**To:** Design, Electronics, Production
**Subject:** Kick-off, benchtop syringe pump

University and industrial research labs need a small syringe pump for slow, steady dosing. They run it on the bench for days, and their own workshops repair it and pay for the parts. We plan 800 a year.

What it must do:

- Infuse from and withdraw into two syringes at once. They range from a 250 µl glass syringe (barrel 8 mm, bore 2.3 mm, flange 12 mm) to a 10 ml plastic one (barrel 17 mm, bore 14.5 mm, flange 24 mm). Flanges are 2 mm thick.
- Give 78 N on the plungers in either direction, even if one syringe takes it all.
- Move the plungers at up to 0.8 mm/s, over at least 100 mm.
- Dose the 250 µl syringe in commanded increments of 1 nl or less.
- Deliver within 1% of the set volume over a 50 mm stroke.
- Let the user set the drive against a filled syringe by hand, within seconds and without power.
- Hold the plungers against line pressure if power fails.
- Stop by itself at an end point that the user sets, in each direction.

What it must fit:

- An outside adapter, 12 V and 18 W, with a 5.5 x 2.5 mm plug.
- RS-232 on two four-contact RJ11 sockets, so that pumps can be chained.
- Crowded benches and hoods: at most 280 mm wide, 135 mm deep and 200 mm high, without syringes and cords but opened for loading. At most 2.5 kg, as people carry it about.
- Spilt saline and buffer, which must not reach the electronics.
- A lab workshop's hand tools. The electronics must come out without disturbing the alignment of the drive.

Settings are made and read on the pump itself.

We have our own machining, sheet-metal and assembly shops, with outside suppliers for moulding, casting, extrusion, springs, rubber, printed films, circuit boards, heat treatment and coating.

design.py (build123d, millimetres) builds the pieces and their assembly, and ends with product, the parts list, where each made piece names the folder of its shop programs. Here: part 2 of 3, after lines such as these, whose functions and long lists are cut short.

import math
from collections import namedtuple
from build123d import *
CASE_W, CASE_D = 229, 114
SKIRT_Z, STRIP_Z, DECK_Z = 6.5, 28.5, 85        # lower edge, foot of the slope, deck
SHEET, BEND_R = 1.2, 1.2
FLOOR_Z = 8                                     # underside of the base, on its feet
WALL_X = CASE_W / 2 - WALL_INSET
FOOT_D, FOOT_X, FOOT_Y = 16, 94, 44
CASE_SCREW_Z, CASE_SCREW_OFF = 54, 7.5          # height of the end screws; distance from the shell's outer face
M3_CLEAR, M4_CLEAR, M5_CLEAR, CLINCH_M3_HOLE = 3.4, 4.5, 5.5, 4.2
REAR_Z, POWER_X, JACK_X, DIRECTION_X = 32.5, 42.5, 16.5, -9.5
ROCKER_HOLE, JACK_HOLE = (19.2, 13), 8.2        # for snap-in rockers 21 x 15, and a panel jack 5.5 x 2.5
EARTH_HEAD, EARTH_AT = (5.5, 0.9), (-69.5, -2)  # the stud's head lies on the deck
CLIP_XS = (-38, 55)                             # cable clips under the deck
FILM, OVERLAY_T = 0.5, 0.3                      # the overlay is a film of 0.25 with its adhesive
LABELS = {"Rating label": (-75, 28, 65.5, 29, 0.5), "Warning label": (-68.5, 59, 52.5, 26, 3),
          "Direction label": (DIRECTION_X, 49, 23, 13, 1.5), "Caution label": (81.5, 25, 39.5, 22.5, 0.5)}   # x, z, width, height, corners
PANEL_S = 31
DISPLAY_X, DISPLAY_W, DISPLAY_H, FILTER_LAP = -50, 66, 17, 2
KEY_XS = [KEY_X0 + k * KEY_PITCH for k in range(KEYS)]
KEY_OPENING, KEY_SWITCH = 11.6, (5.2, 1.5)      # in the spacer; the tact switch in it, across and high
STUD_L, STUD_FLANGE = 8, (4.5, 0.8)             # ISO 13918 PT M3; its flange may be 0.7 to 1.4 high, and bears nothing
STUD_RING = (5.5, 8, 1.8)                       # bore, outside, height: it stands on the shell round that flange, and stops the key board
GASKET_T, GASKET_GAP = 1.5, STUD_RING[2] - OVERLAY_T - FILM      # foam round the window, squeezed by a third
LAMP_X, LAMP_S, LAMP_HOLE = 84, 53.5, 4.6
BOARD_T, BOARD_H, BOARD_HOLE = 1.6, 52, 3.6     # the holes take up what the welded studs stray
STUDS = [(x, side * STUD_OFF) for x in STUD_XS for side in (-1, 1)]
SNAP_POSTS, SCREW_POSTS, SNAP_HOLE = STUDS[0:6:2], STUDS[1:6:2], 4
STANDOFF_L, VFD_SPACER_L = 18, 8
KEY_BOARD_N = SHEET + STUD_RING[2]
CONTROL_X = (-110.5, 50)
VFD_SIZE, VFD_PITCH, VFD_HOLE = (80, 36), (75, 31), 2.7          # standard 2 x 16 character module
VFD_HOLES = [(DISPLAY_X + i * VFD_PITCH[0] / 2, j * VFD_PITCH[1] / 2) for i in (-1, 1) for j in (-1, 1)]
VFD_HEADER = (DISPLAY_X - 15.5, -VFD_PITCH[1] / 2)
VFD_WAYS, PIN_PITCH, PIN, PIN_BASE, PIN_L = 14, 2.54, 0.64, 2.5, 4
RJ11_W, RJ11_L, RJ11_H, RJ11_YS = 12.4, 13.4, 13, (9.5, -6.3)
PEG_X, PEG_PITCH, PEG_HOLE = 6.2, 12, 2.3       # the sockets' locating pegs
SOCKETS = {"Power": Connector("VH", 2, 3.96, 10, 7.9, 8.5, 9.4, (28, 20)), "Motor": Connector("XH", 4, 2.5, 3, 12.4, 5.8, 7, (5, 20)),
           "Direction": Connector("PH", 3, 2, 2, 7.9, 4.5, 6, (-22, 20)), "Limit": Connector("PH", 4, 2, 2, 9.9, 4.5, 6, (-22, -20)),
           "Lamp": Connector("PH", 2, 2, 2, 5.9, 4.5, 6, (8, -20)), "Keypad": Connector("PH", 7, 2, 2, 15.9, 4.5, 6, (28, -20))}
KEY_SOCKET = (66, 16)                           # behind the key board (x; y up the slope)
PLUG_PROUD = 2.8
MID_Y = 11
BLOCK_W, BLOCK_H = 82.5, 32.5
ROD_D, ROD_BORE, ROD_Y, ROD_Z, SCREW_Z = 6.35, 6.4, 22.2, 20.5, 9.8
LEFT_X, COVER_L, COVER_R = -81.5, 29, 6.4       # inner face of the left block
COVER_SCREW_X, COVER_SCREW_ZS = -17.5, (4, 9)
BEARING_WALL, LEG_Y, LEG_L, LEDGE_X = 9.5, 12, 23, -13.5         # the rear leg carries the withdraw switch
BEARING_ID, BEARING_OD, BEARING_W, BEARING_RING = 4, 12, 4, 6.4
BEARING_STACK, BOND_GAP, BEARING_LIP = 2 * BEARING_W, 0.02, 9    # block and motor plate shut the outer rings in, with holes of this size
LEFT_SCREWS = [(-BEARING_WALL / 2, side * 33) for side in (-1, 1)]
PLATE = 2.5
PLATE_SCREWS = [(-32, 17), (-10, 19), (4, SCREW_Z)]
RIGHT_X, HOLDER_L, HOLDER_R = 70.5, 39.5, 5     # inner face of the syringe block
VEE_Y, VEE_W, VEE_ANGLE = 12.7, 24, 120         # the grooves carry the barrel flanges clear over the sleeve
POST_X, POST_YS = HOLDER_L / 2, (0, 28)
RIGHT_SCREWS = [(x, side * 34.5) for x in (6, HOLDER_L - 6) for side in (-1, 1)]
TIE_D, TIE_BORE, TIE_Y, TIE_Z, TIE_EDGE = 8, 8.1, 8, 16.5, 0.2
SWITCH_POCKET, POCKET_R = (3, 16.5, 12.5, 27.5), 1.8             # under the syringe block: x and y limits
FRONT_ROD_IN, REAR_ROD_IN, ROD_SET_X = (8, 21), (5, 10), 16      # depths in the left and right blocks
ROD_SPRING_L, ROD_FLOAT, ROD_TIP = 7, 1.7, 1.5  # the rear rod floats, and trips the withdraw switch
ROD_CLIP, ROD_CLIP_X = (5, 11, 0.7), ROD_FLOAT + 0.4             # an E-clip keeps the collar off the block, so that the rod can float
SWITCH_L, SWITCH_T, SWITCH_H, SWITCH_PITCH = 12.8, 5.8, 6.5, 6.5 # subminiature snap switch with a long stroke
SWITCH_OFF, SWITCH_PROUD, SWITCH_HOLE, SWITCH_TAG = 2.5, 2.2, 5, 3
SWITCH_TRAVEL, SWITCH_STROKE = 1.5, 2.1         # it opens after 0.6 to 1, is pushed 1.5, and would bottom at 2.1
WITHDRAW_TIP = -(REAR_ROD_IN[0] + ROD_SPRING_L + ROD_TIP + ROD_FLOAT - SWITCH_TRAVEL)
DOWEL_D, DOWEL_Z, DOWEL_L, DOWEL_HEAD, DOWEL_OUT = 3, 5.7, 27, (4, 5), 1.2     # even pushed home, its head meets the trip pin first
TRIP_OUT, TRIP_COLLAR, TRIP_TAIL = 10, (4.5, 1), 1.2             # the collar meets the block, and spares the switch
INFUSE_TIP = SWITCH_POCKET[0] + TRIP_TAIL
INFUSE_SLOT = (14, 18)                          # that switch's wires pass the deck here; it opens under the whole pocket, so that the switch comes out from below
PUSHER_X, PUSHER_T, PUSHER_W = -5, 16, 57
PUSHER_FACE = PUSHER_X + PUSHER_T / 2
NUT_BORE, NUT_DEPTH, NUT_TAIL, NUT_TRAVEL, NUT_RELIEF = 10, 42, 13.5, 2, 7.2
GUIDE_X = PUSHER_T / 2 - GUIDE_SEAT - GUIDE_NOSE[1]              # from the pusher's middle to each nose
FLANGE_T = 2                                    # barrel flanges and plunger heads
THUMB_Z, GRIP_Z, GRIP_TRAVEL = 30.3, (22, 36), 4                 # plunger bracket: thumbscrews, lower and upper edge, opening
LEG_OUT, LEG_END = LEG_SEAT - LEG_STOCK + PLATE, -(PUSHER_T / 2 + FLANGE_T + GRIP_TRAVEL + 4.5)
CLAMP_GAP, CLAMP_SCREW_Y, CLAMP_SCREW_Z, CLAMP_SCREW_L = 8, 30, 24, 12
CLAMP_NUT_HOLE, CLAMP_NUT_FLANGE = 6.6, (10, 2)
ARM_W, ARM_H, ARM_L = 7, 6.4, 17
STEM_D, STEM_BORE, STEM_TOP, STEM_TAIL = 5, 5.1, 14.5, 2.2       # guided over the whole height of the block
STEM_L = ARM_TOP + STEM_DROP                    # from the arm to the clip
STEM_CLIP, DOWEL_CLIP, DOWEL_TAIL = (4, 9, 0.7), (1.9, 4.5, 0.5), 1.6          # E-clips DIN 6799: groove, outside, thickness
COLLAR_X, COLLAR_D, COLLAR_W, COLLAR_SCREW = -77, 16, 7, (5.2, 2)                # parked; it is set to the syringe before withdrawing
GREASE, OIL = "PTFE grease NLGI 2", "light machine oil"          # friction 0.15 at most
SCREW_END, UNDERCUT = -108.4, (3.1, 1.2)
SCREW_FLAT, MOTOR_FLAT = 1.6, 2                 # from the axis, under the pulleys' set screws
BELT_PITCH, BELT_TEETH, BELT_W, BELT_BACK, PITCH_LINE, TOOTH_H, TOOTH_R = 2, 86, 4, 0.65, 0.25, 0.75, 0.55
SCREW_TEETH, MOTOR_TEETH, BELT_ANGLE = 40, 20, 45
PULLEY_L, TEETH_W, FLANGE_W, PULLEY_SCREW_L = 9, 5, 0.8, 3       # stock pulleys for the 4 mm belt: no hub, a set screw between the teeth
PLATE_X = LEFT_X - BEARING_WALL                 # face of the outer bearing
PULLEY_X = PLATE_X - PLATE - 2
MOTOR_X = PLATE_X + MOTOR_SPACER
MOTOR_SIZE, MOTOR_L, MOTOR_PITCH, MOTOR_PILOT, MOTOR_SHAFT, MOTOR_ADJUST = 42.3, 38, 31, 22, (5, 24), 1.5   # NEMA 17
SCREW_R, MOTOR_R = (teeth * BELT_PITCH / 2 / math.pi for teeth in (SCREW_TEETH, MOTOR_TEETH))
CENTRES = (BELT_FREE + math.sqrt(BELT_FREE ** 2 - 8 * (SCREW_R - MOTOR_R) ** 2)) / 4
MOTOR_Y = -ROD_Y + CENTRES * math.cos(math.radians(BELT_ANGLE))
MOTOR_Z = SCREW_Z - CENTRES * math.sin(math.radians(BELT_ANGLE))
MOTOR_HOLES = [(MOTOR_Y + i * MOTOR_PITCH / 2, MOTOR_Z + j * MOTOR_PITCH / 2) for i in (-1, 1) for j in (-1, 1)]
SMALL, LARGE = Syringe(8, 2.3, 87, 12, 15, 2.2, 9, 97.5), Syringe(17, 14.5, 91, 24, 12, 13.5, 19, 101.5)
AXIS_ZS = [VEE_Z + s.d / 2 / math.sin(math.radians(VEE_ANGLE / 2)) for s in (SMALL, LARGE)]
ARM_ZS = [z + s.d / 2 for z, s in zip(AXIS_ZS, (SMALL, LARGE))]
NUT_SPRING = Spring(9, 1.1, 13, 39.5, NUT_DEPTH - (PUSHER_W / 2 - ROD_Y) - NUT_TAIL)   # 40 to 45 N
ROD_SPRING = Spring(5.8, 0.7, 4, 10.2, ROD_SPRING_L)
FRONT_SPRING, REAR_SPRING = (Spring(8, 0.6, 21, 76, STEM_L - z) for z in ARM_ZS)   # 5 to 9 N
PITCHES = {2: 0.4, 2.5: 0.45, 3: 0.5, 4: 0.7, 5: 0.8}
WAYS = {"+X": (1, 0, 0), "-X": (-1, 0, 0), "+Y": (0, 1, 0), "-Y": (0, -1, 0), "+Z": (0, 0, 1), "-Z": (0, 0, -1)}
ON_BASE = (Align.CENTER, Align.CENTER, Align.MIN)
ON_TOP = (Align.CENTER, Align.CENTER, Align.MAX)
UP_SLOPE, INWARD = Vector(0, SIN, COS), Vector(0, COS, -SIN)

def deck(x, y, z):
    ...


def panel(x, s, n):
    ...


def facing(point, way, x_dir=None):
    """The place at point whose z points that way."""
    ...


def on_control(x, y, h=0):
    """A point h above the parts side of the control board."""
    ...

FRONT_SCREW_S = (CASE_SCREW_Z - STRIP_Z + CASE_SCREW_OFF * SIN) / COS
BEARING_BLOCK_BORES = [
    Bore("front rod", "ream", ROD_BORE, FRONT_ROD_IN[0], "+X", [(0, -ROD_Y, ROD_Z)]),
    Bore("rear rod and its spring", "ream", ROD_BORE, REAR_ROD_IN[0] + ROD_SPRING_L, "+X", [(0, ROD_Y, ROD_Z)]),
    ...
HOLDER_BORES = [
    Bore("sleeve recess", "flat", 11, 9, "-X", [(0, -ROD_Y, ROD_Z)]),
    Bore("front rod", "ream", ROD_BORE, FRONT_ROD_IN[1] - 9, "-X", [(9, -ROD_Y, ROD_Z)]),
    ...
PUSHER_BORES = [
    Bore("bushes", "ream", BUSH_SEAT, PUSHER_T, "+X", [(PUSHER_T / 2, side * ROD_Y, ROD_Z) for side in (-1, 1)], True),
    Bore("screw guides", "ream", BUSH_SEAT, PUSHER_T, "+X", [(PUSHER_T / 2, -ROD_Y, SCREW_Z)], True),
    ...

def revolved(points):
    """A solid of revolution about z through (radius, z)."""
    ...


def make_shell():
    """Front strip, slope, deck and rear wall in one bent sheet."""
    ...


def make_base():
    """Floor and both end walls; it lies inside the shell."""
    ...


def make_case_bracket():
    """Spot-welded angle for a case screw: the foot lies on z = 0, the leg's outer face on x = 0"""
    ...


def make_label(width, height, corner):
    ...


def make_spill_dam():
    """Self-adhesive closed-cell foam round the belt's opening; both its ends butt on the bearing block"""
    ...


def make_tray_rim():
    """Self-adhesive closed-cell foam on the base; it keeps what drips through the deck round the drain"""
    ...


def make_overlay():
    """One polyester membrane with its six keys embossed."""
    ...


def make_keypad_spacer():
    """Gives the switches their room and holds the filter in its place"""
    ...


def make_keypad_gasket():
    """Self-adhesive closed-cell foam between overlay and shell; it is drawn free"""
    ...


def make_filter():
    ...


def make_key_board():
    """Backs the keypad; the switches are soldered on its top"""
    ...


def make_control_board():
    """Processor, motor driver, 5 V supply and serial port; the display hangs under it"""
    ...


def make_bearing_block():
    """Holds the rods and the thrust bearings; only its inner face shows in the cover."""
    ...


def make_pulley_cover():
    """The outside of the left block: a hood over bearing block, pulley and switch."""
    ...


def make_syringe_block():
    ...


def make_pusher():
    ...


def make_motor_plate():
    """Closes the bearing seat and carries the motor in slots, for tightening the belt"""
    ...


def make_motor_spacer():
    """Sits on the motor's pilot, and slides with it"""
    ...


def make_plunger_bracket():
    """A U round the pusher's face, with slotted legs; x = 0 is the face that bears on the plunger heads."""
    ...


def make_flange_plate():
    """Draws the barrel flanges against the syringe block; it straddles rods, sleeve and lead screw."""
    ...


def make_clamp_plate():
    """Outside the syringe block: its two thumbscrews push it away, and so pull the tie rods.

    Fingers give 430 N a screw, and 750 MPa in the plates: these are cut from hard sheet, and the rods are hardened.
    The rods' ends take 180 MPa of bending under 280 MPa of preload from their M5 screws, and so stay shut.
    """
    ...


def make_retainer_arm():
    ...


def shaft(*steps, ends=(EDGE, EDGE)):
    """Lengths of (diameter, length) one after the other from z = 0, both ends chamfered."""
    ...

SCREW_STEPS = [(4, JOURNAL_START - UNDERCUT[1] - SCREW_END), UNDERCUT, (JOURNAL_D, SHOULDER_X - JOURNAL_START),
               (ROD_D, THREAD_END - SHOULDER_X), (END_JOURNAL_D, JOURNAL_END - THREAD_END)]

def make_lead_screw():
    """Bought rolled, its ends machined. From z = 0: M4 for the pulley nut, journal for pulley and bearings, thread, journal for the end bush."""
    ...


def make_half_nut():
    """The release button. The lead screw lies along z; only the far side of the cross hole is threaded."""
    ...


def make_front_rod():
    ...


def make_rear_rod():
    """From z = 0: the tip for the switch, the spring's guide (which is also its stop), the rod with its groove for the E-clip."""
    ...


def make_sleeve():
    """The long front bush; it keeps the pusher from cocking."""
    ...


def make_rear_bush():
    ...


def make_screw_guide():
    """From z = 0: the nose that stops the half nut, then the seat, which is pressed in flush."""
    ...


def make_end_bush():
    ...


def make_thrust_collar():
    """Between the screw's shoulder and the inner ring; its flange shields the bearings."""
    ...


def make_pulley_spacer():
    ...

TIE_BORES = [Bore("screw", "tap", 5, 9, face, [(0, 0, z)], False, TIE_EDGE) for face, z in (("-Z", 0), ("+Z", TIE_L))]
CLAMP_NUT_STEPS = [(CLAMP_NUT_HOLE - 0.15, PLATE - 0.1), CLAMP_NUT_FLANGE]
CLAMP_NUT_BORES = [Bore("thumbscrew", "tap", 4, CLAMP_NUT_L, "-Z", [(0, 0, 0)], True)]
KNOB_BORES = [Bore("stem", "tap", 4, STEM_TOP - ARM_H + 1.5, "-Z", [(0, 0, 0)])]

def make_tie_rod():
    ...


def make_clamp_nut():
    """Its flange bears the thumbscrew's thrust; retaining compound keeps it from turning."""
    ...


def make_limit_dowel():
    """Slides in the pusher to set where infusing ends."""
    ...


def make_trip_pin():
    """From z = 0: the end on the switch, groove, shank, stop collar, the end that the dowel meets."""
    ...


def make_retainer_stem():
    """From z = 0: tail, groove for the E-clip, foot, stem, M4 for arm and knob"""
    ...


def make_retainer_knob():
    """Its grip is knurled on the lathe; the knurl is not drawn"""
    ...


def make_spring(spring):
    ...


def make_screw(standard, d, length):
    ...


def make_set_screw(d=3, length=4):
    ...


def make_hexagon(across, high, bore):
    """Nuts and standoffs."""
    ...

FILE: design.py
def make_clinch_nut(d, across, high, hole):
    return revolved([(d / 2, -0.9), (hole / 2, -0.9), (hole / 2, 0), (across / 2, 0), (across / 2, high), (d / 2, high)])


def make_weld_stud():
    return shaft(STUD_FLANGE, (3, STUD_L - STUD_FLANGE[1]), ends=(0, 0.35))


def make_stud_ring():
    """The key board is drawn down on it: its height sets the gasket's squeeze."""
    return make_bearing_ring(*STUD_RING)


def make_earth_stud():
    """Its head lies on z = 0."""
    blank = shaft(EARTH_HEAD, (3, 8), ends=(0.5, 0.35))
    with BuildPart() as stud:
        with Locations((0, 0, -EARTH_HEAD[1])):
            add(blank)
    return stud.part


def make_knurled_nut():
    """DIN 466 M3."""
    return revolved([(1.5, 0), (3, 0), (3, 3.9), (6, 3.9), (6, 6.9), (1.5, 6.9)])


def make_snap_post():
    """Screws on a stud; the board snaps over its split barb, and comes off when that is pinched."""
    r, top = SNAP_HOLE / 2 - 0.1, STANDOFF_L + BOARD_T
    blank = revolved([(1.5, 0), (3.2, 0), (3.2, STANDOFF_L), (r, STANDOFF_L), (r, top), (r + 0.5, top), (r - 0.7, top + 3.5), (0, top + 3.5), (0, 7), (1.5, 7)])
    with BuildPart() as post:
        add(blank)
        with Locations((0, 0, STANDOFF_L - 4)):
            Box(1.4, 7, 10, align=ON_BASE, mode=Mode.SUBTRACT)
    return post.part


def make_e_clip(groove, outside, thick):
    """Its mouth looks to +x."""
    jaw, mouth = 0.425 * groove, 0.55 * groove
    with BuildPart() as clip:
        with BuildSketch():
            Circle(outside / 2)
            Circle(groove / 2, mode=Mode.SUBTRACT)
            Polygon((0, -jaw), (groove / 2, -jaw), (0.55 * outside, -mouth), (0.55 * outside, mouth), (groove / 2, jaw), (0, jaw), align=None, mode=Mode.SUBTRACT)
        extrude(amount=thick)
    return clip.part


def make_thumbscrew(d, length, head, hub):
    """head and hub: (across, high); z = 0 is the hub's bearing face."""
    blank = shaft((d, length), hub, head, ends=(0.12 * d, 0.6))
    with BuildPart() as screw:
        with Locations((0, 0, -length)):
            add(blank)
        with BuildSketch(Plane.XY.offset(hub[1])):
            with PolarLocations(head[0] / 2, 2 * round(1.2 * head[0])):
                Rectangle(0.55, 0.55, rotation=45)
        extrude(amount=head[1], mode=Mode.SUBTRACT)
    return screw.part


def make_stop_collar():
    """Clamp collar; the slit opens toward -y, and the screw comes from -x."""
    off, seat = COLLAR_SCREW
    blank = shaft((COLLAR_D, COLLAR_W))
    with BuildPart() as collar:
        add(blank)
        Hole(ROD_D / 2, 2 * COLLAR_W)
        Box(0.8, COLLAR_D, 2 * COLLAR_W, align=(Align.CENTER, Align.MAX, Align.CENTER), mode=Mode.SUBTRACT)
        with Locations(facing((0, -off, COLLAR_W / 2), "-X")):
            Hole(1, COLLAR_D)
            Cylinder(1.15, COLLAR_D, align=ON_BASE, mode=Mode.SUBTRACT)
            with Locations((0, 0, seat)):
                Cylinder(2.05, COLLAR_D, align=ON_BASE, mode=Mode.SUBTRACT)
    return collar.part


def make_foot():
    with BuildPart() as foot:
        with BuildSketch(Plane.XZ):
            with BuildLine():
                Polyline((FOOT_D / 2, 0), (0, 0), (0, -FLOOR_Z), (1.5, -FLOOR_Z))
                RadiusArc((1.5, -FLOOR_Z), (FOOT_D / 2, 0), -FLOOR_Z)
            make_face()
        revolve(axis=Axis.Z)
    return foot.part


# ================================================================ bought: drive
def make_bearing_ring(inside, outside, width=BEARING_W):
    return revolved([(inside / 2, 0), (outside / 2, 0), (outside / 2, width), (inside / 2, width)])


def make_motor():
    """Stator and end caps; the shaft leaves along +z, the leads toward -y."""
    with BuildPart() as motor:
        for start, length, corner in ((0, 9, 4), (-9, MOTOR_L - 19, 6), (10 - MOTOR_L, 10, 4)):
            with BuildSketch(Plane.XY.offset(start)) as section:
                Rectangle(MOTOR_SIZE, MOTOR_SIZE)
                chamfer(section.vertices(), corner)
            extrude(amount=-length)
        Cylinder(MOTOR_PILOT / 2, 2, align=ON_BASE)
        with Locations((0, -MOTOR_SIZE / 2, 5 - MOTOR_L)):
            Box(10, 2, 5, align=(Align.CENTER, Align.MAX, Align.CENTER))
        with Locations((0, 0, 2)):
            Cylinder(MOTOR_SHAFT[0] / 2 + 0.03, MOTOR_L, align=ON_TOP, mode=Mode.SUBTRACT)
        with Locations((0, 0, -9)):
            Cylinder(11.1, MOTOR_L - 19, align=ON_TOP, mode=Mode.SUBTRACT)
        with GridLocations(MOTOR_PITCH, MOTOR_PITCH, 2, 2):
            Cylinder(1.5, 4.5, align=ON_TOP, mode=Mode.SUBTRACT)
    return motor.part


def make_motor_rotor():
    d, length = MOTOR_SHAFT
    blank = shaft((d, 7.6), (22, MOTOR_L - 19.2), (d, 9.1 + length))
    with BuildPart() as rotor:
        with Locations((0, 0, 2.5 - MOTOR_L)):
            add(blank)
        with Locations((0, MOTOR_FLAT, 2.5)):
            Box(d, 1, length, align=(Align.CENTER, Align.MIN, Align.MIN), mode=Mode.SUBTRACT)
    return rotor.part


# The belt lies in its own plane: the screw pulley at the origin, the motor pulley on +x
BELT_WRAP = math.degrees(math.acos((SCREW_R - MOTOR_R) / CENTRES))
BELT_RUN = math.sqrt(CENTRES ** 2 - (SCREW_R - MOTOR_R) ** 2)
BELT_TURN = 180 + BELT_ANGLE                        # of that plane against the pulleys' own x


def tip_radius(teeth):
    return teeth * BELT_PITCH / 2 / math.pi - PITCH_LINE


def make_pulley(teeth, bore, phase):
    """From z = 0, its set screw on +y; a groove lies at the angle phase."""
    r, shoulder = tip_radius(teeth), (PULLEY_L - TEETH_W) / 2 - FLANGE_W
    rim = [(2 * r - 3, shoulder), (2 * r + 3, FLANGE_W)]
    blank = shaft(*rim, (2 * r, TEETH_W), *rim[::-1])
    with BuildPart() as pulley:
        add(blank)
        with BuildSketch(Plane.XY.offset(PULLEY_L / 2)):
            with PolarLocations(r, teeth, start_angle=phase):
                SlotOverall(2 * TOOTH_H + 0.1, 2 * TOOTH_R + 0.15)
        extrude(amount=TEETH_W / 2, both=True, mode=Mode.SUBTRACT)
        Hole(bore / 2, PULLEY_L)
        with Locations(facing((0, 0, PULLEY_L / 2), "+Y")):
            Cylinder(1.5, r + 1, align=ON_BASE, mode=Mode.SUBTRACT)
    return pulley.part


def belt_teeth():
    """The place of each tooth on the belt's inner face, from the far side of the screw pulley round both ways."""
    big = SCREW_R * math.radians(180 - BELT_WRAP)
    places = []
    for k in range(1 - BELT_TEETH // 2, BELT_TEETH // 2 + 1):
        along, side = abs(k) * BELT_PITCH, math.copysign(1, k)
        if along <= big:
            centre, r, angle, run = 0, SCREW_R, 180 - math.degrees(along / SCREW_R), 0
        elif along <= big + BELT_RUN:
            centre, r, angle, run = 0, SCREW_R, BELT_WRAP, along - big
        else:
            centre, r, angle, run = CENTRES, MOTOR_R, BELT_WRAP - math.degrees((along - big - BELT_RUN) / MOTOR_R), 0
        places.append(Pos(centre, 0) * Rot(0, 0, side * angle) * Pos(r - PITCH_LINE, -side * run))
    return places


def belt_loop(out):
    """The area inside the belt, out from its inner face."""
    radii = [r - PITCH_LINE + out for r in (SCREW_R, MOTOR_R)]
    c, s = math.cos(math.radians(BELT_WRAP)), math.sin(math.radians(BELT_WRAP))
    (a, b), (u, v) = (radii[0] * c, radii[0] * s), (CENTRES + radii[1] * c, radii[1] * s)
    with BuildSketch() as loop:
        with BuildLine():
            ThreePointArc((a, b), (-radii[0], 0), (a, -b))
            Line((a, -b), (u, -v))
            ThreePointArc((u, -v), (CENTRES + radii[1], 0), (u, v))
            Line((u, v), (a, b))
        make_face()
    return loop.sketch


def make_belt():
    back, inside, places = belt_loop(BELT_BACK), belt_loop(0), belt_teeth()
    with BuildPart() as belt:
        with BuildSketch():
            add(back)
            add(inside, mode=Mode.SUBTRACT)
            with Locations(places), Locations((-0.12, 0)):
                SlotOverall(2 * TOOTH_H - 0.24, 2 * TOOTH_R)
        extrude(amount=BELT_W)
    return belt.part


# ================================================================ bought: electrics
def make_limit_switch():
    """Lies on z = 0; the button points to +x, its tip at x = 0, y = 0."""
    with BuildPart() as switch:
        with Locations((-SWITCH_PROUD, SWITCH_OFF, 0)):
            Box(SWITCH_H, SWITCH_L, SWITCH_T, align=(Align.MAX, Align.CENTER, Align.MIN))
            with Locations((-SWITCH_HOLE, 0, 0)), GridLocations(0, SWITCH_PITCH, 1, 2):
                Hole(1.05, SWITCH_T)
            with Locations((-SWITCH_H, 0, SWITCH_T / 2)), GridLocations(0, 5, 1, 3):
                Box(SWITCH_TAG, 0.4, 1.8, align=(Align.MAX, Align.CENTER, Align.CENTER))
        with Locations((0, 0, SWITCH_T / 2)):
            Box(SWITCH_PROUD + 1.6 + SWITCH_STROKE, 1.3, 3, align=(Align.MAX, Align.CENTER, Align.CENTER), mode=Mode.SUBTRACT)
    return switch.part


def make_switch_button():
    with BuildPart() as button:
        with Locations((0, 0, SWITCH_T / 2)):
            Box(SWITCH_PROUD + 1.6, 1.2, 2.9, align=(Align.MAX, Align.CENTER, Align.CENTER))
    return button.part


def make_rocker():
    """The bezel lies on z = 0; two sprung arms catch behind the sheet."""
    with BuildPart() as rocker:
        Box(21, 15, 2, align=ON_BASE)
        chamfer(rocker.edges().group_by(Axis.Z)[-1], 0.7)
        Box(15.5, ROCKER_HOLE[1] - 0.2, 11, align=ON_TOP)
        Box(ROCKER_HOLE[0] - 0.2, ROCKER_HOLE[1] - 0.2, SHEET - 0.3, align=ON_TOP)
        with BuildSketch(Plane.XZ):
            Polygon((-8, 2), (8, 2), (8, 5), (0, 2.8), (-8, 2.5), align=None)
        extrude(amount=5, both=True)
        with BuildSketch(Plane.XZ):
            Polygon((7.7, -11), (8.8, -11), (10.1, -SHEET), (9.4, -SHEET), (8.3, -9.8), (7.7, -9.8), align=None)
            mirror(about=Plane.YZ)
        extrude(amount=3, both=True)
        with Locations((0, 0, -11)), GridLocations(7, 0, 2, 1):
            Box(0.8, 4.8, 6, align=ON_TOP)
    return rocker.part


def make_jack():
    """For a DC plug 5.5 x 2.5."""
    blank = revolved([(0, -13), (3.25, -13), (3.25, -8), (4, -8), (4, 0), (4.8, 0), (4.8, 1), (4.4, 1.5), (2.85, 1.5), (2.85, -9), (1.25, -9), (1.25, 0), (0, 0)])
    with BuildPart() as jack:
        add(blank)
        with Locations((0, 0, -13)), GridLocations(4.5, 0, 2, 1):
            Box(0.4, 2.4, 4, align=ON_TOP)
    return jack.part


def make_lamp_clip():
    r = LAMP_HOLE / 2 - 0.05
    blank = revolved([(1.5, 1), (2.6, 1), (3.1, 0.5), (3.1, 0), (r, 0), (r, -SHEET), (r + 0.4, -SHEET), (r - 0.2, -6), (1.5, -6)])
    with BuildPart() as clip:
        add(blank)
        with Locations((0, 0, -0.3)):
            Box(1, 7, 6, align=ON_TOP, mode=Mode.SUBTRACT)
    return clip.part


def make_lamp():
    with BuildPart() as lamp:
        with Locations((0, 0, -6)):
            Cylinder(1.5, 8, align=ON_BASE)
            fillet(lamp.edges().group_by(Axis.Z)[-1], 1.4)
            with GridLocations(2.5, 0, 2, 1):
                Box(0.45, 0.45, 4, align=ON_TOP)
    return lamp.part


def make_key_switch():
    """Low tact switch; its solder tabs are left off"""
    across, high = KEY_SWITCH
    with BuildPart() as switch:
        Box(across, across, high / 2, align=ON_BASE)
        chamfer(switch.edges().filter_by(Axis.Z), 1.1)
        Cylinder(1, high, align=ON_BASE)
    return switch.part


def make_display():
    """The back of its board lies on z = 0, the glass looks to -z."""
    with BuildPart() as display:
        with BuildSketch():
            Rectangle(*VFD_SIZE)
            with GridLocations(*VFD_PITCH, 2, 2):
                Circle(VFD_HOLE / 2, mode=Mode.SUBTRACT)
        extrude(amount=-BOARD_T)
        with Locations((0, 0, -BOARD_T)):
            Box(69, 24, 7, align=ON_TOP)
        with Locations((-15, 2, 0), (15, 2, 0)):
            Box(16, 14, 2, align=ON_BASE)
    return display.part


def make_display_header():
    """Stands on the display's back, at z = 0."""
    with BuildPart() as header:
        Box(VFD_WAYS * PIN_PITCH, 2.5, PIN_BASE, align=ON_BASE)
        with GridLocations(PIN_PITCH, 0, VFD_WAYS, 1):
            Box(PIN, PIN, PIN_BASE + PIN_L, align=ON_BASE)
    return header.part


def make_display_socket():
    """Drawn in its place on the header."""
    with BuildPart() as socket:
        with Locations((0, 0, PIN_BASE)):
            Box(VFD_WAYS * PIN_PITCH, 2.5, VFD_SPACER_L - PIN_BASE, align=ON_BASE)
            with GridLocations(PIN_PITCH, 0, VFD_WAYS, 1):
                Box(PIN, PIN, PIN_L + 0.5, align=ON_BASE, mode=Mode.SUBTRACT)
    return socket.part


def make_serial_socket():
    """RJ11, four contacts; its mouth lies on x = 0 and looks to -x. The latch lies away from the board, and contact 1 toward -y."""
    with BuildPart() as socket:
        Box(RJ11_L, RJ11_W, RJ11_H, align=(Align.MIN, Align.CENTER, Align.MIN))
        with BuildSketch(Plane.YZ):
            for width, low, high in ((9.8, 1.7, 8.5), (6.1, 8.5, 10.1), (3.3, 10.1, 11.7)):
                with Locations((0, low)):
                    Rectangle(width, high - low, align=(Align.CENTER, Align.MIN))
        extrude(amount=RJ11_L - 2, mode=Mode.SUBTRACT)
        with Locations((3, 0, 1.7)), GridLocations(0, 1.02, 1, 4):
            Box(RJ11_L - 4, 0.45, 1.2, align=(Align.MIN, Align.CENTER, Align.MIN))
        with Locations((PEG_X, 0, 0)), GridLocations(0, PEG_PITCH, 1, 2):
            Cylinder(PEG_HOLE / 2 - 0.05, 3, align=ON_TOP)
    return socket.part


def plug_section(kind):
    length, width = kind.length, kind.width
    with BuildSketch() as section:
        Rectangle(length - 1.6, width - 1.6)
        with Locations((0, (1.6 - width) / 2)):             # the key
            Rectangle(1.2, 1.6)
    return section.sketch


def make_socket(kind):
    """The one behind the key board is the surface-mount kind; its solder tabs are left off"""
    section = plug_section(kind)
    with BuildPart() as socket:
        Box(kind.length, kind.width, kind.height, align=ON_BASE)
        extrude(Plane.XY.offset(2) * section, amount=kind.height, mode=Mode.SUBTRACT)
    return socket.part


def make_plug(kind):
    """Drawn in its place in the socket."""
    section = plug_section(kind)
    with BuildPart() as plug:
        extrude(Plane.XY.offset(2) * section, amount=kind.height + PLUG_PROUD - 2)
        with Locations((0, 0, kind.height + PLUG_PROUD)):
            Box(kind.length, kind.width - 1.6, 0.8, align=ON_TOP)
    return plug.part


def make_ring_terminal():
    with BuildPart() as terminal:
        with BuildSketch():
            Circle(3.2)
            Rectangle(11, 3, align=(Align.MIN, Align.CENTER))
            Circle(1.6, mode=Mode.SUBTRACT)
        extrude(amount=0.8)
        with Locations(facing((6, 0, 1.7), "+X")):
            Cylinder(1.6, 5, align=ON_BASE)
    return terminal.part


def make_cable_clip():
    """Self-adhesive; the leads pass along x."""
    with BuildPart() as clip:
        Box(10, 12, 1, align=ON_BASE)
        Box(4, 9, 6.5, align=ON_BASE)
        with Locations((0, 0, 1)):
            Box(4, 7, 4.5, align=ON_BASE, mode=Mode.SUBTRACT)
    return clip.part


# ================================================================ bought: syringes, along z from flange and head
def make_barrel(s):
    r, end = s.d / 2, s.length
    blank = revolved([(s.bore / 2, 0), (s.flange / 2, 0), (s.flange / 2, FLANGE_T), (r, FLANGE_T), (r, end - 1), (r - 1, end), (3, end),
                      (3, end + s.tip - 7.5), (2.2, end + s.tip - 7.5), (2, end + s.tip), (0.6, end + s.tip), (0.6, end - 2), (s.bore / 2, end - 2)])
    with BuildPart() as barrel:
        add(blank)
        Box(s.flange, s.d + 2, 2 * (end + s.tip), mode=Mode.INTERSECT)
    return barrel.part


def make_plunger(s):
    return shaft((s.head, FLANGE_T), (s.stem, s.stroke - FLANGE_T - 6), (s.bore - 0.06, 6))


if __name__ == "__main__":
    X, Y, Z = Vector(1, 0, 0), Vector(0, 1, 0), Vector(0, 0, 1)
    SIDES = (-1, 1)
    button_m3, button_m4, button_m5 = make_screw("ISO7380", 3, 8), make_screw("ISO7380", 4, 8), make_screw("ISO7380", 5, 10)
    motor_screw, pulley_screw = make_screw("ISO7380", 3, 12), make_set_screw(3, PULLEY_SCREW_L)
    snap_post, knurled_nut, screw_guide = make_snap_post(), make_knurled_nut(), make_screw_guide()
    short_m3, pan_m3, pan_m25 = make_screw("ISO7380", 3, 6), make_screw("ISO7045", 3, 6), make_screw("ISO7045", 2.5, 5)
    cap_m2, switch_screw, set_screw, nut_m3 = make_screw("ISO4762", 2, 6), make_screw("ISO7045", 2, 10), make_set_screw(), make_hexagon(5.5, 2.4, 3)
    bracket, clinch_m3, clamp_nut = make_case_bracket(), make_clinch_nut(3, 6.3, 1.5, CLINCH_M3_HOLE), make_clamp_nut()
    foot, stud, standoff, vfd_spacer = make_foot(), make_weld_stud(), make_hexagon(5.5, STANDOFF_L, 3), make_hexagon(4.5, VFD_SPACER_L, 2.5)
    stud_ring = make_stud_ring()
    key_switch, rocker, serial_socket, cable_clip = make_key_switch(), make_rocker(), make_serial_socket(), make_cable_clip()
    sockets, plugs = ({name: make(kind) for name, kind in SOCKETS.items()} for make in (make_socket, make_plug))
    inner_ring, outer_ring = make_bearing_ring(BEARING_ID, BEARING_RING), make_bearing_ring(BEARING_RING + 0.1, BEARING_OD)
    limit_switch, switch_button, tie_rod = make_limit_switch(), make_switch_button(), make_tie_rod()
    arm, knob, stem = make_retainer_arm(), make_retainer_knob(), make_retainer_stem()
    e_clip, small_clip = make_e_clip(*STEM_CLIP), make_e_clip(*DOWEL_CLIP)
    bracket_screw, clamp_screw = make_thumbscrew(3, 8, (12.7, 4.8), (7, 1)), make_thumbscrew(4, CLAMP_SCREW_L, (16.5, 4.7), (11, 2.3))

    def front(x, s, n):
        """On the panel, looking at the user."""
        return facing(panel(x, s, n), -INWARD)

    def behind(x, y, h=0):
        """On the control board, looking into the case."""
        return facing(on_control(x, y, h), INWARD)

    def along(x, y, z, way="+X"):
        """On the mechanism, along the rods, with y up."""
        return facing(deck(x, y, z), way, Y if way == "+X" else -Y)

    def on_rear(x, z, x_dir=X):
        return facing((x, CASE_D / 2, z), "+Y", x_dir)

    inside_x, rear_in = WALL_X - SHEET, CASE_D / 2 - SHEET
    bracket_places = [*(facing(panel(side * inside_x, FRONT_SCREW_S, SHEET), INWARD, X * -side) for side in SIDES),
                      *(facing((side * inside_x, rear_in, CASE_SCREW_Z), "-Y", X * -side) for side in SIDES),
                      facing((0, -rear_in, FLOOR_Z + SHEET), "+Y", Z)]
    bracket_hole = facing((0, 0, CASE_SCREW_OFF - SHEET), "+X")
    socket_places = {name: behind(*kind.at) for name, kind in SOCKETS.items()}
    socket_places["key board"] = facing(panel(KEY_SOCKET[0], PANEL_S + KEY_SOCKET[1], KEY_BOARD_N + BOARD_T), INWARD)
    earth = facing((*EARTH_AT, DECK_Z), "-Z")
    clip_places = [facing(deck(x, ROD_Y - side * SWITCH_OFF, -SHEET), "-Z") for x, side in zip(CLIP_XS, SIDES)]
    power_rocker, direction_rocker, jack = on_rear(POWER_X, REAR_Z, Z), on_rear(DIRECTION_X, REAR_Z), on_rear(JACK_X, REAR_Z)
    lamp = front(LAMP_X, LAMP_S, 0)
    motor = along(MOTOR_X, MOTOR_Y, MOTOR_Z, "-X")
    pulleys = [along(PULLEY_X, -ROD_Y, SCREW_Z, "-X"), along(PULLEY_X, MOTOR_Y, MOTOR_Z, "-X")]
    bearings = [along(PLATE_X + k * BEARING_W, -ROD_Y, SCREW_Z) for k in (1, 0)]
    switches = [Pos(deck(LEFT_X + WITHDRAW_TIP, ROD_Y, ROD_Z - SWITCH_T / 2)),
                Pos(deck(RIGHT_X + INFUSE_TIP, ROD_Y, DOWEL_Z - SWITCH_T / 2)) * Rot(0, 0, 180)]
    switch_holes = [(-SWITCH_PROUD - SWITCH_HOLE, SWITCH_OFF + side * SWITCH_PITCH / 2) for side in SIDES]
    posts = [Pos(deck(RIGHT_X + POST_X, y, z)) for y, z in zip(POST_YS, ARM_ZS)]
    collar = along(COLLAR_X, ROD_Y, ROD_Z)
    pusher_back, dowel_x = PUSHER_X - PUSHER_T / 2, PUSHER_FACE + DOWEL_OUT - DOWEL_L
    flange_x, clamp_x = RIGHT_X - FLANGE_T, RIGHT_X + HOLDER_L + CLAMP_GAP
    rear_rod_x = LEFT_X - REAR_ROD_IN[0]

    assembly = Compound(children=[
        Pos(0, 0, 0) * make_shell(),  # Shell-1
        Pos(0, 0, 0) * make_base(),  # Base-1
        Pos(0, 0, FLOOR_Z + SHEET) * make_tray_rim(),  # Tray rim-1
        *[place * bracket for place in bracket_places],  # Case bracket
        *[place * bracket_hole * Pos(0, 0, SHEET) * clinch_m3 for place in bracket_places],  # Case nut
        *[place * bracket_hole * Rot(180, 0, 0) * Pos(0, 0, SHEET) * pan_m3 for place in bracket_places],  # Case screw
        *[Pos(i * FOOT_X, j * FOOT_Y, FLOOR_Z) * foot for i in SIDES for j in SIDES],  # Foot
        on_rear(*LABELS["Rating label"][:2]) * make_label(*LABELS["Rating label"][2:]),  # Rating label-1
        on_rear(*LABELS["Warning label"][:2]) * make_label(*LABELS["Warning label"][2:]),  # Warning label-1
        on_rear(*LABELS["Direction label"][:2]) * make_label(*LABELS["Direction label"][2:]),  # Direction label-1
        on_rear(*LABELS["Caution label"][:2]) * make_label(*LABELS["Caution label"][2:]),  # Caution label-1

        *[facing(panel(x, PANEL_S + s, SHEET), INWARD) * stud for x, s in STUDS],  # Weld stud
        *[facing(panel(x, PANEL_S + s, SHEET), INWARD) * stud_ring for x, s in STUDS],  # Stud ring
        front(0, PANEL_S, SHEET + GASKET_GAP) * make_keypad_gasket(),  # Keypad gasket-1
        front(0, PANEL_S, KEY_BOARD_N - FILM) * make_overlay(),  # Overlay-1
        front(0, PANEL_S, KEY_BOARD_N) * make_keypad_spacer(),  # Keypad spacer-1
        front(DISPLAY_X, PANEL_S, KEY_BOARD_N) * make_filter(),  # Display filter-1
        *[front(x, PANEL_S, KEY_BOARD_N) * key_switch for x in KEY_XS],  # Key switch
        front(0, PANEL_S, KEY_BOARD_N + BOARD_T) * make_key_board(),  # Key board-1
        *[behind(x, y, -BOARD_T - STANDOFF_L) * standoff for x, y in SCREW_POSTS],  # Standoff
        *[behind(x, y, -BOARD_T - STANDOFF_L) * snap_post for x, y in SNAP_POSTS],  # Snap post
        *[behind(x, y, -BOARD_T - STANDOFF_L) * knurled_nut for x, y in STUDS[6:]],  # Key board nut
        behind(0, 0, -BOARD_T) * make_control_board(),  # Control board-1
        *[behind(x, y) * short_m3 for x, y in SCREW_POSTS],  # Board screw
        behind(DISPLAY_X, 0, -BOARD_T - VFD_SPACER_L) * make_display(),  # Display-1
        behind(*VFD_HEADER, -BOARD_T - VFD_SPACER_L) * make_display_header(),  # Display header-1
        behind(*VFD_HEADER, -BOARD_T - VFD_SPACER_L) * make_display_socket(),  # Display socket-1
        *[behind(x, y, -BOARD_T - VFD_SPACER_L) * vfd_spacer for x, y in VFD_HOLES],  # Display spacer
        *[behind(x, y) * pan_m25 for x, y in VFD_HOLES],  # Display screw
        *[behind(x, y, -2 * BOARD_T - VFD_SPACER_L) * Rot(180, 0, 0) * pan_m25 for x, y in VFD_HOLES],  # Display screw
        *[behind(CONTROL_X[0], y) * serial_socket for y in RJ11_YS],  # Serial socket
        socket_places["Power"] * sockets["Power"],  # Power socket-1
        socket_places["Power"] * plugs["Power"],  # Power plug-1
        socket_places["Motor"] * sockets["Motor"],  # Motor socket-1
        socket_places["Motor"] * plugs["Motor"],  # Motor plug-1
        socket_places["Direction"] * sockets["Direction"],  # Direction socket-1
        socket_places["Direction"] * plugs["Direction"],  # Direction plug-1
        socket_places["Limit"] * sockets["Limit"],  # Limit socket-1
        socket_places["Limit"] * plugs["Limit"],  # Limit plug-1
        socket_places["Lamp"] * sockets["Lamp"],  # Lamp socket-1
        socket_places["Lamp"] * plugs["Lamp"],  # Lamp plug-1
        *[socket_places[name] * sockets["Keypad"] for name in ("Keypad", "key board")],  # Keypad socket
        *[socket_places[name] * plugs["Keypad"] for name in ("Keypad", "key board")],  # Keypad plug
        lamp * make_lamp_clip(),  # Lamp clip-1
        lamp * make_lamp(),  # Run lamp-1
        power_rocker * rocker,  # Power switch-1
        direction_rocker * rocker,  # Direction switch-1
        jack * make_jack(),  # DC jack-1
        jack * Pos(0, 0, -SHEET - 2) * make_hexagon(10, 2, 8),  # Jack nut-1
        earth * make_earth_stud(),  # Earth stud-1
        earth * Pos(0, 0, SHEET) * make_ring_terminal(),  # Earth terminal-1
        earth * Pos(0, 0, SHEET + 0.8) * nut_m3,  # Earth nut-1
        *[place * cable_clip for place in clip_places],  # Cable clip

        Pos(deck(0, 0, 0)) * make_spill_dam(),  # Spill dam-1

        Pos(deck(LEFT_X, 0, 0)) * make_bearing_block(),  # Bearing block-1
        Pos(deck(LEFT_X, 0, 0)) * make_pulley_cover(),  # Pulley cover-1
        *[facing(deck(LEFT_X + COVER_SCREW_X, BLOCK_W / 2 - 2, z), "+Y") * cap_m2 for z in COVER_SCREW_ZS],  # Cover screw
        Pos(deck(RIGHT_X, 0, 0)) * make_syringe_block(),  # Syringe block-1
        *[facing(deck(LEFT_X + x, y, -SHEET), "-Z") * button_m4 for x, y in LEFT_SCREWS],  # Deck screw
        *[facing(deck(RIGHT_X + x, y, -SHEET), "-Z") * button_m4 for x, y in RIGHT_SCREWS],  # Deck screw
        along(LEFT_X - FRONT_ROD_IN[0], -ROD_Y, ROD_Z) * make_front_rod(),  # Front rod-1
        Pos(deck(LEFT_X - FRONT_ROD_IN[0] / 2, -ROD_Y, ROD_Z + ROD_D / 2 + 4)) * set_screw,  # Rod set screw-1
        facing(deck(RIGHT_X + ROD_SET_X, -ROD_Y, ROD_Z - ROD_D / 2 - 4), "-Z") * set_screw,  # Rod set screw-2
        along(rear_rod_x - ROD_SPRING_L - ROD_TIP, ROD_Y, ROD_Z) * make_rear_rod(),  # Rear rod-1
        along(rear_rod_x - ROD_SPRING_L, ROD_Y, ROD_Z) * make_spring(ROD_SPRING),  # Rod spring-1
        along(LEFT_X + ROD_CLIP_X, ROD_Y, ROD_Z) * make_e_clip(*ROD_CLIP),  # Rod clip-1
        collar * make_stop_collar(),  # Stop collar-1
        collar * facing((-COLLAR_SCREW[1], -COLLAR_SCREW[0], COLLAR_W / 2), "-X") * cap_m2,  # Collar screw-1
        *[place * limit_switch for place in switches],  # Limit switch
        *[place * switch_button for place in switches],  # Switch button
        *[switches[0] * Pos(x, y, SWITCH_T) * switch_screw for x, y in switch_holes],  # Switch screw
        *[switches[1] * facing((x, y, 0), "-Z") * switch_screw for x, y in switch_holes],  # Switch screw
        along(RIGHT_X + INFUSE_TIP, ROD_Y, DOWEL_Z, "-X") * make_trip_pin(),  # Trip pin-1
        facing(deck(RIGHT_X + SWITCH_POCKET[0], ROD_Y, DOWEL_Z), "+X", Z) * small_clip,  # Trip clip-1

        along(SCREW_END, -ROD_Y, SCREW_Z) * make_lead_screw(),  # Lead screw-1
        along(PLATE_X + BEARING_STACK, -ROD_Y, SCREW_Z) * make_thrust_collar(),  # Thrust collar-1
        *[place * inner_ring for place in bearings],  # Bearing inner ring
        *[place * outer_ring for place in bearings],  # Bearing outer ring
        along(PULLEY_X, -ROD_Y, SCREW_Z) * make_pulley_spacer(),  # Pulley spacer-1
        pulleys[0] * make_pulley(SCREW_TEETH, BEARING_ID, BELT_TURN + 180),  # Screw pulley-1
        pulleys[1] * make_pulley(MOTOR_TEETH, MOTOR_SHAFT[0], BELT_TURN),  # Motor pulley-1
        *[place * facing((0, flat + PULLEY_SCREW_L, PULLEY_L / 2), "+Y") * pulley_screw for place, flat in zip(pulleys, (SCREW_FLAT, MOTOR_FLAT))],  # Pulley set screw
        pulleys[0] * Pos(0, 0, PULLEY_L) * make_hexagon(7, 3.2, 4),  # Pulley nut-1
        pulleys[0] * Rot(0, 0, BELT_TURN) * Pos(0, 0, (PULLEY_L - BELT_W) / 2) * make_belt(),  # Belt-1
        along(RIGHT_X, -ROD_Y, SCREW_Z) * make_end_bush(),  # End bush-1
        along(PLATE_X - PLATE, 0, 0) * make_motor_plate(),  # Motor plate-1
        *[along(PLATE_X - PLATE, y, z, "-X") * button_m3 for y, z in PLATE_SCREWS],  # Plate screw
        motor * make_motor_spacer(),  # Motor spacer-1
        motor * make_motor(),  # Motor-1
        motor * make_motor_rotor(),  # Motor rotor-1
        *[along(PLATE_X - PLATE, y, z, "-X") * motor_screw for y, z in MOTOR_HOLES],  # Motor screw

        Pos(deck(PUSHER_X, 0, 0)) * make_pusher(),  # Pusher-1
        along(pusher_back, -ROD_Y, ROD_Z) * make_sleeve(),  # Sleeve-1
        along(pusher_back, ROD_Y, ROD_Z) * make_rear_bush(),  # Rear bush-1
        *[along(PUSHER_X + side * GUIDE_X, -ROD_Y, SCREW_Z, way) * screw_guide for side, way in zip(SIDES, ("-X", "+X"))],  # Screw guide
        along(PUSHER_X, -ROD_Y, SCREW_Z) * make_half_nut(),  # Half nut-1
        facing(deck(PUSHER_X, NUT_TAIL - ROD_Y, SCREW_Z), "+Y") * make_spring(NUT_SPRING),  # Nut spring-1
        Pos(deck(PUSHER_FACE + FLANGE_T, 0, 0)) * make_plunger_bracket(),  # Plunger bracket-1
        *[facing(deck(PUSHER_X, side * LEG_OUT, THUMB_Z), Y * side) * bracket_screw for side in SIDES],  # Bracket thumbscrew
        along(dowel_x - DOWEL_TAIL, ROD_Y, DOWEL_Z) * make_limit_dowel(),  # Limit dowel-1
        along(dowel_x, ROD_Y, DOWEL_Z, "-X") * small_clip,  # Dowel clip-1
        facing(deck(PUSHER_X, ROD_Y + DOWEL_D / 2 + 6, DOWEL_Z), "+Y") * make_thumbscrew(3, 6, (9.5, 4), (6, 0.5)),  # Dowel thumbscrew-1

        along(flange_x - PLATE, 0, 0) * make_flange_plate(),  # Flange plate-1
        along(clamp_x, 0, 0) * make_clamp_plate(),  # Clamp plate-1
        *[along(flange_x, side * TIE_Y, TIE_Z) * tie_rod for side in SIDES],  # Tie rod
        *[along(flange_x - PLATE, side * TIE_Y, TIE_Z, "-X") * button_m5 for side in SIDES],  # Tie screw
        *[along(clamp_x + PLATE, side * TIE_Y, TIE_Z) * button_m5 for side in SIDES],  # Tie screw
        *[along(clamp_x + CLAMP_NUT_STEPS[0][1], side * CLAMP_SCREW_Y, CLAMP_SCREW_Z, "-X") * clamp_nut for side in SIDES],  # Clamp nut
        *[along(RIGHT_X + HOLDER_L + CLAMP_SCREW_L, side * CLAMP_SCREW_Y, CLAMP_SCREW_Z) * clamp_screw for side in SIDES],  # Clamp thumbscrew
        *[place * arm for place in posts],  # Retainer arm
        *[place * Pos(0, 0, ARM_H) * knob for place in posts],  # Retainer knob
        *[place * Pos(0, 0, -STEM_L - STEM_TAIL) * stem for place in posts],  # Retainer stem
        *[place * Pos(0, 0, -STEM_L - STEM_CLIP[2]) * e_clip for place in posts],  # Retainer clip
        posts[0] * Pos(0, 0, -STEM_L) * make_spring(FRONT_SPRING),  # Front retainer spring-1
        posts[1] * Pos(0, 0, -STEM_L) * make_spring(REAR_SPRING),  # Rear retainer spring-1

        along(flange_x, -VEE_Y, AXIS_ZS[0]) * make_barrel(SMALL),  # Small barrel-1
        along(PUSHER_FACE, -VEE_Y, AXIS_ZS[0]) * make_plunger(SMALL),  # Small plunger-1
        along(flange_x, VEE_Y, AXIS_ZS[1]) * make_barrel(LARGE),  # Large barrel-1
        along(PUSHER_FACE, VEE_Y, AXIS_ZS[1]) * make_plunger(LARGE),  # Large plunger-1
    ])

    # ============================================================ product
    PUSHER_RANGE = [COLLAR_X + COLLAR_W - pusher_back - ROD_FLOAT, RIGHT_X - TRIP_OUT - (PUSHER_FACE + DOWEL_OUT + DOWEL_HEAD[1]) + SWITCH_TRAVEL]
    COLLAR_HOME = LEFT_X + ROD_CLIP_X + ROD_CLIP[2] - COLLAR_X
    CLAMP_TRAVEL = CLAMP_GAP - CLAMP_NUT_FLANGE[1]
    CLAMP_TURNS = 360 * CLAMP_TRAVEL / PITCHES[4]
    ALUMINIUM, STAINLESS, HARDENED, BRONZE = "aluminium 6061-T6", "stainless steel 303", "stainless steel 420", "phosphor bronze"
    LAVENDER, BLACK = "#a79bdc paint", "#17171a anodised aluminium"
    MOTOR = "stepper motor NEMA 17, 0.9 degree, 12 V 0.6 A, 0.16 N m"
    BEARING = "angular contact ball bearing 4 x 12 x 4 for screw supports, 45 degrees, of a pair matched back to back, axial 930 N dynamic and 1100 N static"
    SCREW = "rolled Acme lead screw 1/4-20, lead within 0.1%, straightened, with its maker's journal ends 4 and M4"
    SWITCH = "sealed subminiature snap switch, long-stroke plunger with 1.3 overtravel, 30 V 1 A"
    ROCKER = "snap-in rocker switch 21 x 15, 12 V 6 A"
    STACKER = "board connector pair 1 x 14, pitch 2.54, 8 high"
    LAMP = "green panel LED 3 mm in its snap-in clip, 2 V 10 mA"

    def made(name, material, finish, **more):
        return {name: {"folder": name.lower().replace(" ", "_"), "material": material, "finish": finish, **more}}

    def bought(name, what, finish=None, material=None, grams=None, **more):
        given = {"finish": finish, "material": material, "grams": grams}
        return {name: {"bought": what, **{k: v for k, v in given.items() if v}, **more}}

    def thread(male, d, start, end, pitch=None):
        return {"male": male, "d": d, "pitch": pitch or PITCHES[d], "from": start, "to": end}

    def tapped(bores):
        return [thread(False, b.d, p, Vector(p) - Vector(WAYS[b.face]) * b.depth) for b in bores if b.kind == "tap" for p in b.at]

    def each(name, *numbers):
        return [f"{name}-{n}" for n in (range(1, numbers[0] + 1) if len(numbers) == 1 else numbers)]

    def put(copies, way=None, travel=40, **more):
        return {"put": [copies] if isinstance(copies, str) else copies, **({"from": way, "travel": travel} if way else {}), **more}

    def slide(name, on, at, axis, ends, **more):
        return {"name": name, "type": "slide", "on": on, "moves": name, "at": at, "axis": axis, "range": ends, **more}

    def stop(joint, at, *between):
        return {"joint": joint, "at": at, "between": between}

    def wires(d, colours, *stations):
        """Wires side by side through stations of (middle, direction, step from one wire to the next)."""
        return [{"d": d, "finish": f"{colour} plastic",
                 "through": [["frame", Vector(at) + Vector(step) * (k - (len(colours) - 1) / 2), Vector(way).normalized()] for at, way, step in stations]}
                for k, colour in enumerate(colours)]

    def plug_top(name, shift=0):
        x, y = SOCKETS[name].at
        return on_control(x + shift, y, SOCKETS[name].height + PLUG_PROUD)

    NONE, TAG_Y = (0, 0, 0), CASE_D / 2 - 17
    withdraw_y, infuse_y, clip_z = MID_Y + ROD_Y + SWITCH_OFF, MID_Y + ROD_Y - SWITCH_OFF, DECK_Z - SHEET - 3.3
    key_plug = panel(KEY_SOCKET[0], PANEL_S + KEY_SOCKET[1], KEY_BOARD_N + BOARD_T + SOCKETS["Keypad"].height + PLUG_PROUD)
    key_loop = (key_plug.X - SOCKETS["Keypad"].at[0]) / 2
    leg_x, infuse_x = LEFT_X - LEG_L, RIGHT_X + INFUSE_SLOT[0]
    BOARD_SOCKETS = [f"{name} socket-1" for name in SOCKETS]
    jack_plus, jack_minus = (JACK_X + 2.25, TAG_Y, REAR_Z), (JACK_X - 2.25, TAG_Y, REAR_Z)
    DOWN_OUT = [0, 0, -110]
    thrust_at = deck(PUSHER_FACE, VEE_Y, AXIS_ZS[1])        # the large syringe in the rear groove lies furthest from the screw

    product = {
        "name": "Benchtop syringe pump",
        "yearly": 800,
        "pieces": {
            **made("Shell", "steel DC01", LAVENDER), **made("Base", "steel DC01", LAVENDER), **made("Case bracket", "steel DC01", LAVENDER),
            **{k: v for name in LABELS for k, v in made(name, "PET", "#d9d9de plastic").items()},
            **made("Overlay", "PET", "#2b2a2c plastic", flexible=True),
            **made("Keypad spacer", "PET", "white plastic"), **made("Display filter", "PC", "#0c6a66 plastic"),
            **made("Keypad gasket", "foam", "black rubber"), **made("Spill dam", "foam", "black rubber"), **made("Tray rim", "foam", "black rubber"),
            **made("Key board", "FR4", "green"), **made("Control board", "FR4", "green"),
            **made("Bearing block", ALUMINIUM, BLACK, threads=tapped(BEARING_BLOCK_BORES)), **made("Pulley cover", ALUMINIUM, BLACK),
            **made("Syringe block", ALUMINIUM, BLACK, threads=tapped(HOLDER_BORES)), **made("Pusher", ALUMINIUM, BLACK, threads=tapped(PUSHER_BORES)),
            **{k: v for name in ("Motor plate", "Motor spacer") for k, v in made(name, "aluminium 5052-H32", "aluminium").items()},
            **made("Retainer arm", ALUMINIUM, BLACK),
            **made("Retainer knob", ALUMINIUM, BLACK, threads=tapped(KNOB_BORES)),
            **made("Retainer stem", HARDENED, "stainless steel", lubricant=GREASE,
                   threads=[thread(True, 4, (0, 0, STEM_TAIL + STEM_L + ARM_H - 1.5), (0, 0, STEM_TAIL + STEM_L + STEM_TOP))]),
            **{k: v for name in ("Front rod", "Rear rod") for k, v in made(name, STAINLESS, "stainless steel", lubricant=OIL).items()},
            **made("Trip pin", STAINLESS, "stainless steel"),
            **made("Tie rod", HARDENED, "stainless steel", threads=tapped(TIE_BORES)), **made("Limit dowel", HARDENED, "stainless steel"),
            **made("Clamp nut", STAINLESS, "stainless steel", threads=tapped(CLAMP_NUT_BORES)),
            **{k: v for name in ("Half nut", "Screw guide", "Sleeve", "Rear bush", "End bush") for k, v in made(name, BRONZE, BRONZE, lubricant=GREASE).items()},
            **made("Thrust collar", BRONZE, BRONZE), **made("Pulley spacer", BRONZE, BRONZE),
            **made("Plunger bracket", "stainless steel 304", "blackened steel"),
            **{k: v for name in ("Flange plate", "Clamp plate") for k, v in made(name, "stainless spring steel 301", "blackened steel").items()},
            **{k: v for name in ("Nut spring", "Rod spring", "Front retainer spring", "Rear retainer spring") for k, v in made(name, "spring steel", "zinc steel").items()},

            **bought("Case nut", "CLINCH M3"),
            **bought("Earth stud", "self-clinching stud M3 x 8, raised head 5.5", LAVENDER, "mild steel S235", 0.6, threads=[thread(True, 3, (0, 0, SHEET), (0, 0, 8))]),
            **bought("Case screw", "ISO7045 M3x6"), **bought("Board screw", "ISO7380 M3x6"), **bought("Display screw", "ISO7045 M2.5x5"),
            **bought("Switch screw", "ISO7045 M2x10"), **bought("Dowel clip", "DIN6799 1.9"), **bought("Trip clip", "DIN6799 1.9"),
            **bought("Cover screw", "ISO4762 M2x6", "blackened steel"), **bought("Collar screw", "ISO4762 M2x6", "blackened steel"),
            **bought("Deck screw", "ISO7380 M4x8"), **bought("Plate screw", "ISO7380 M3x8"), **bought("Motor screw", "ISO7380 M3x12"),
            **bought("Tie screw", "ISO7380 M5x10", "blackened steel"), **bought("Rod set screw", "ISO4026 M3x4"), **bought("Pulley set screw", "ISO4026 M3x3"),
            **bought("Key board nut", "DIN466 M3"), **bought("Earth nut", "ISO4032 M3"), **bought("Pulley nut", "ISO4032 M4"),
            **bought("Jack nut", "panel nut M8 x 0.75, 10 across flats", "nickel", "brass C360", 0.6, threads=[thread(False, 8, (0, 0, 0), (0, 0, 2), 0.75)]),
            **bought("Retainer clip", "DIN6799 4"), **bought("Rod clip", "DIN6799 5"),
            **bought("Bearing inner ring", BEARING, "steel", "bearing steel 100Cr6", 0.6), **bought("Bearing outer ring", BEARING, "steel", "bearing steel 100Cr6", 1.6),
            **bought("Lead screw", SCREW, "stainless steel", STAINLESS, 33, lubricant=GREASE, threads=[thread(True, 4, (0, 0, 0), (0, 0, SCREW_STEPS[0][1]))]),
            **bought("Weld stud", "weld stud ISO 13918 PT M3 x 8", "copper", "mild steel S235", 0.5, threads=[thread(True, 3, (0, 0, STUD_FLANGE[1]), (0, 0, STUD_L))]),
            **bought("Stud ring", "spacer ring 5.5 x 8, 1.8 long within 0.05", "brass", "brass C360", 0.4),
            **bought("Standoff", "hexagon standoff M3 x 18, tapped through", "brass", "brass C360", 3, threads=[thread(False, 3, (0, 0, 0), (0, 0, STANDOFF_L))]),
            **bought("Snap post", "snap-lock board support 18 high, M3 foot, for a hole of 4", "white plastic", "PA6", 0.6, threads=[thread(False, 3, (0, 0, 0), (0, 0, 7))]),
            **bought("Display spacer", "hexagon standoff M2.5 x 8, tapped through", "brass", "brass C360", 0.9, threads=[thread(False, 2.5, (0, 0, 0), (0, 0, VFD_SPACER_L))]),
            **bought("Bracket thumbscrew", "knurled thumbscrew M3 x 8, head 12.7", "black plastic", "stainless steel 303", 1.6, threads=[thread(True, 3, (0, 0, 0), (0, 0, -8))]),
            **bought("Dowel thumbscrew", "knurled thumbscrew M3 x 6, head 9.5", "black plastic", "stainless steel 303", 1.1, threads=[thread(True, 3, (0, 0, 0), (0, 0, -6))]),
            **bought("Clamp thumbscrew", "knurled thumbscrew M4 x 12, head 16.5", "black plastic", "stainless steel 303", 3.4,
                     threads=[thread(True, 4, (0, 0, 0), (0, 0, -CLAMP_SCREW_L))]),
            **bought("Stop collar", "slit clamp collar, bore 6.35, 16 x 7", "stainless steel", "stainless steel 303", 8.5,
                     threads=[thread(False, 2, (0.4, -COLLAR_SCREW[0], COLLAR_W / 2), (5, -COLLAR_SCREW[0], COLLAR_W / 2))]),
            **bought("Foot", "self-adhesive domed bumper 16 x 8", "black rubber", "rubber", 1.3),
            **bought("Motor", MOTOR, "#3a3a3e paint", "steel DC01", 225,
                     threads=[thread(False, 3, (i * MOTOR_PITCH / 2, j * MOTOR_PITCH / 2, 0), (i * MOTOR_PITCH / 2, j * MOTOR_PITCH / 2, -4.5)) for i in SIDES for j in SIDES]),
            **bought("Motor rotor", MOTOR, "steel", "steel C45", 55),
            **{k: v for name, teeth, bore, grams in (("Screw pulley", SCREW_TEETH, BEARING_ID, 11), ("Motor pulley", MOTOR_TEETH, MOTOR_SHAFT[0], 2.3)) for k, v in bought(
                name, f"timing pulley GT2 for a 4 mm belt, {teeth} teeth, bore {bore}, form A without hub, 9 long", "aluminium", ALUMINIUM, grams,
                threads=[thread(False, 3, (0, bore / 2, PULLEY_L / 2), (0, tip_radius(teeth) - TOOTH_H, PULLEY_L / 2))]).items()},
            **bought("Belt", "timing belt GT2, 172 x 4", "black rubber", "rubber CR", 1),
            **bought("Limit switch", SWITCH, "black plastic", "PBT-GF30", 0.5), **bought("Switch button", SWITCH, "red plastic", "acetal (POM)", 0.1),
            **bought("Power switch", ROCKER, "black plastic", "PA6", 4), **bought("Direction switch", ROCKER, "black plastic", "PA6", 4),
            **bought("DC jack", "DC panel socket 5.5 x 2.5, 12 V 5 A", "nickel", "brass C360", 3, threads=[thread(True, 8, (0, 0, 0), (0, 0, -8), 0.75)]),
            **bought("Lamp clip", LAMP, "black plastic", "PA6", 0.1), **bought("Run lamp", LAMP, "#1f6b3a plastic", "PC", 0.2),
            **bought("Key switch", "surface-mount tact switch 5.2 x 5.2 x 1.5, 1.6 N, 12 V 50 mA", "stainless steel", "PA6", 0.05),
            **bought("Display", "vacuum fluorescent display module 2 x 16, 5 V 0.75 W", "#123c38 plastic", "glass", 32),
            **bought("Display header", STACKER, "black plastic", "PBT-GF30", 0.6), **bought("Display socket", STACKER, "black plastic", "PBT-GF30", 0.9),
            **bought("Serial socket", "RJ11 board socket 6P4C", "#3b3b3e plastic", "PBT-GF30", 2),
            **{k: v for name, c in SOCKETS.items() for half in ("socket", "plug") for k, v in bought(
                f"{name} {half}", f"JST {c.series} connector, {c.ways} ways, {c.amps} A", "white plastic", "PA6", 0.4).items()},
            **bought("Earth terminal", "crimp ring terminal M3", "tin", "copper", 0.6), **bought("Cable clip", "self-adhesive cable clip 10 x 12", "white plastic", "PA6", 0.3),
            **bought("Small barrel", "glass syringe 250 ul", "#e9ece8 plastic", "glass", 11, prop=True), **bought("Small plunger", "glass syringe 250 ul", "stainless steel", "stainless steel 304", 4, prop=True),
            **bought("Large barrel", "syringe 10 ml", "clear", "PP", 6, prop=True), **bought("Large plunger", "syringe 10 ml", "#ecebe4 plastic", "PP", 5, prop=True),
        },
        # The thumbscrews on the pusher are drawn tight and don't turn; the plungers are only gripped by its bracket
        "bodies": {
            "frame": [],
            "pusher": ["Pusher-1", "Sleeve-1", "Rear bush-1", *each("Screw guide", 2), "Nut spring-1", *each("Bracket thumbscrew", 2),
                       "Dowel thumbscrew-1", "Small plunger-1", "Large plunger-1"],
            "lead screw": ["Lead screw-1", "Thrust collar-1", *each("Bearing inner ring", 2), "Pulley spacer-1", "Screw pulley-1", "Pulley set screw-1", "Pulley nut-1"],
            "motor": ["Motor rotor-1", "Motor pulley-1", "Pulley set screw-2"],
            "nut release": ["Half nut-1"],
            "plunger bracket": ["Plunger bracket-1"],
            "limit dowel": ["Limit dowel-1", "Dowel clip-1"],
            "withdraw trip": ["Rear rod-1", "Rod clip-1"],
            "stop collar": ["Stop collar-1", "Collar screw-1"],
            "withdraw switch": ["Switch button-1"],
            "infuse trip": ["Trip pin-1", "Trip clip-1"],       # the switch's button springs back, and brings the pin with it
            "infuse switch": ["Switch button-2"],
            "flange bracket": ["Flange plate-1", "Clamp plate-1", *each("Tie rod", 2), *each("Tie screw", 4), *each("Clamp nut", 2)],
            "front clamp screw": ["Clamp thumbscrew-1"],
            "rear clamp screw": ["Clamp thumbscrew-2"],
            **{f"{side} retainer": [f"Retainer {part}-{n}" for part in ("arm", "knob", "stem", "clip")] for n, side in ((1, "front"), (2, "rear"))},
        },
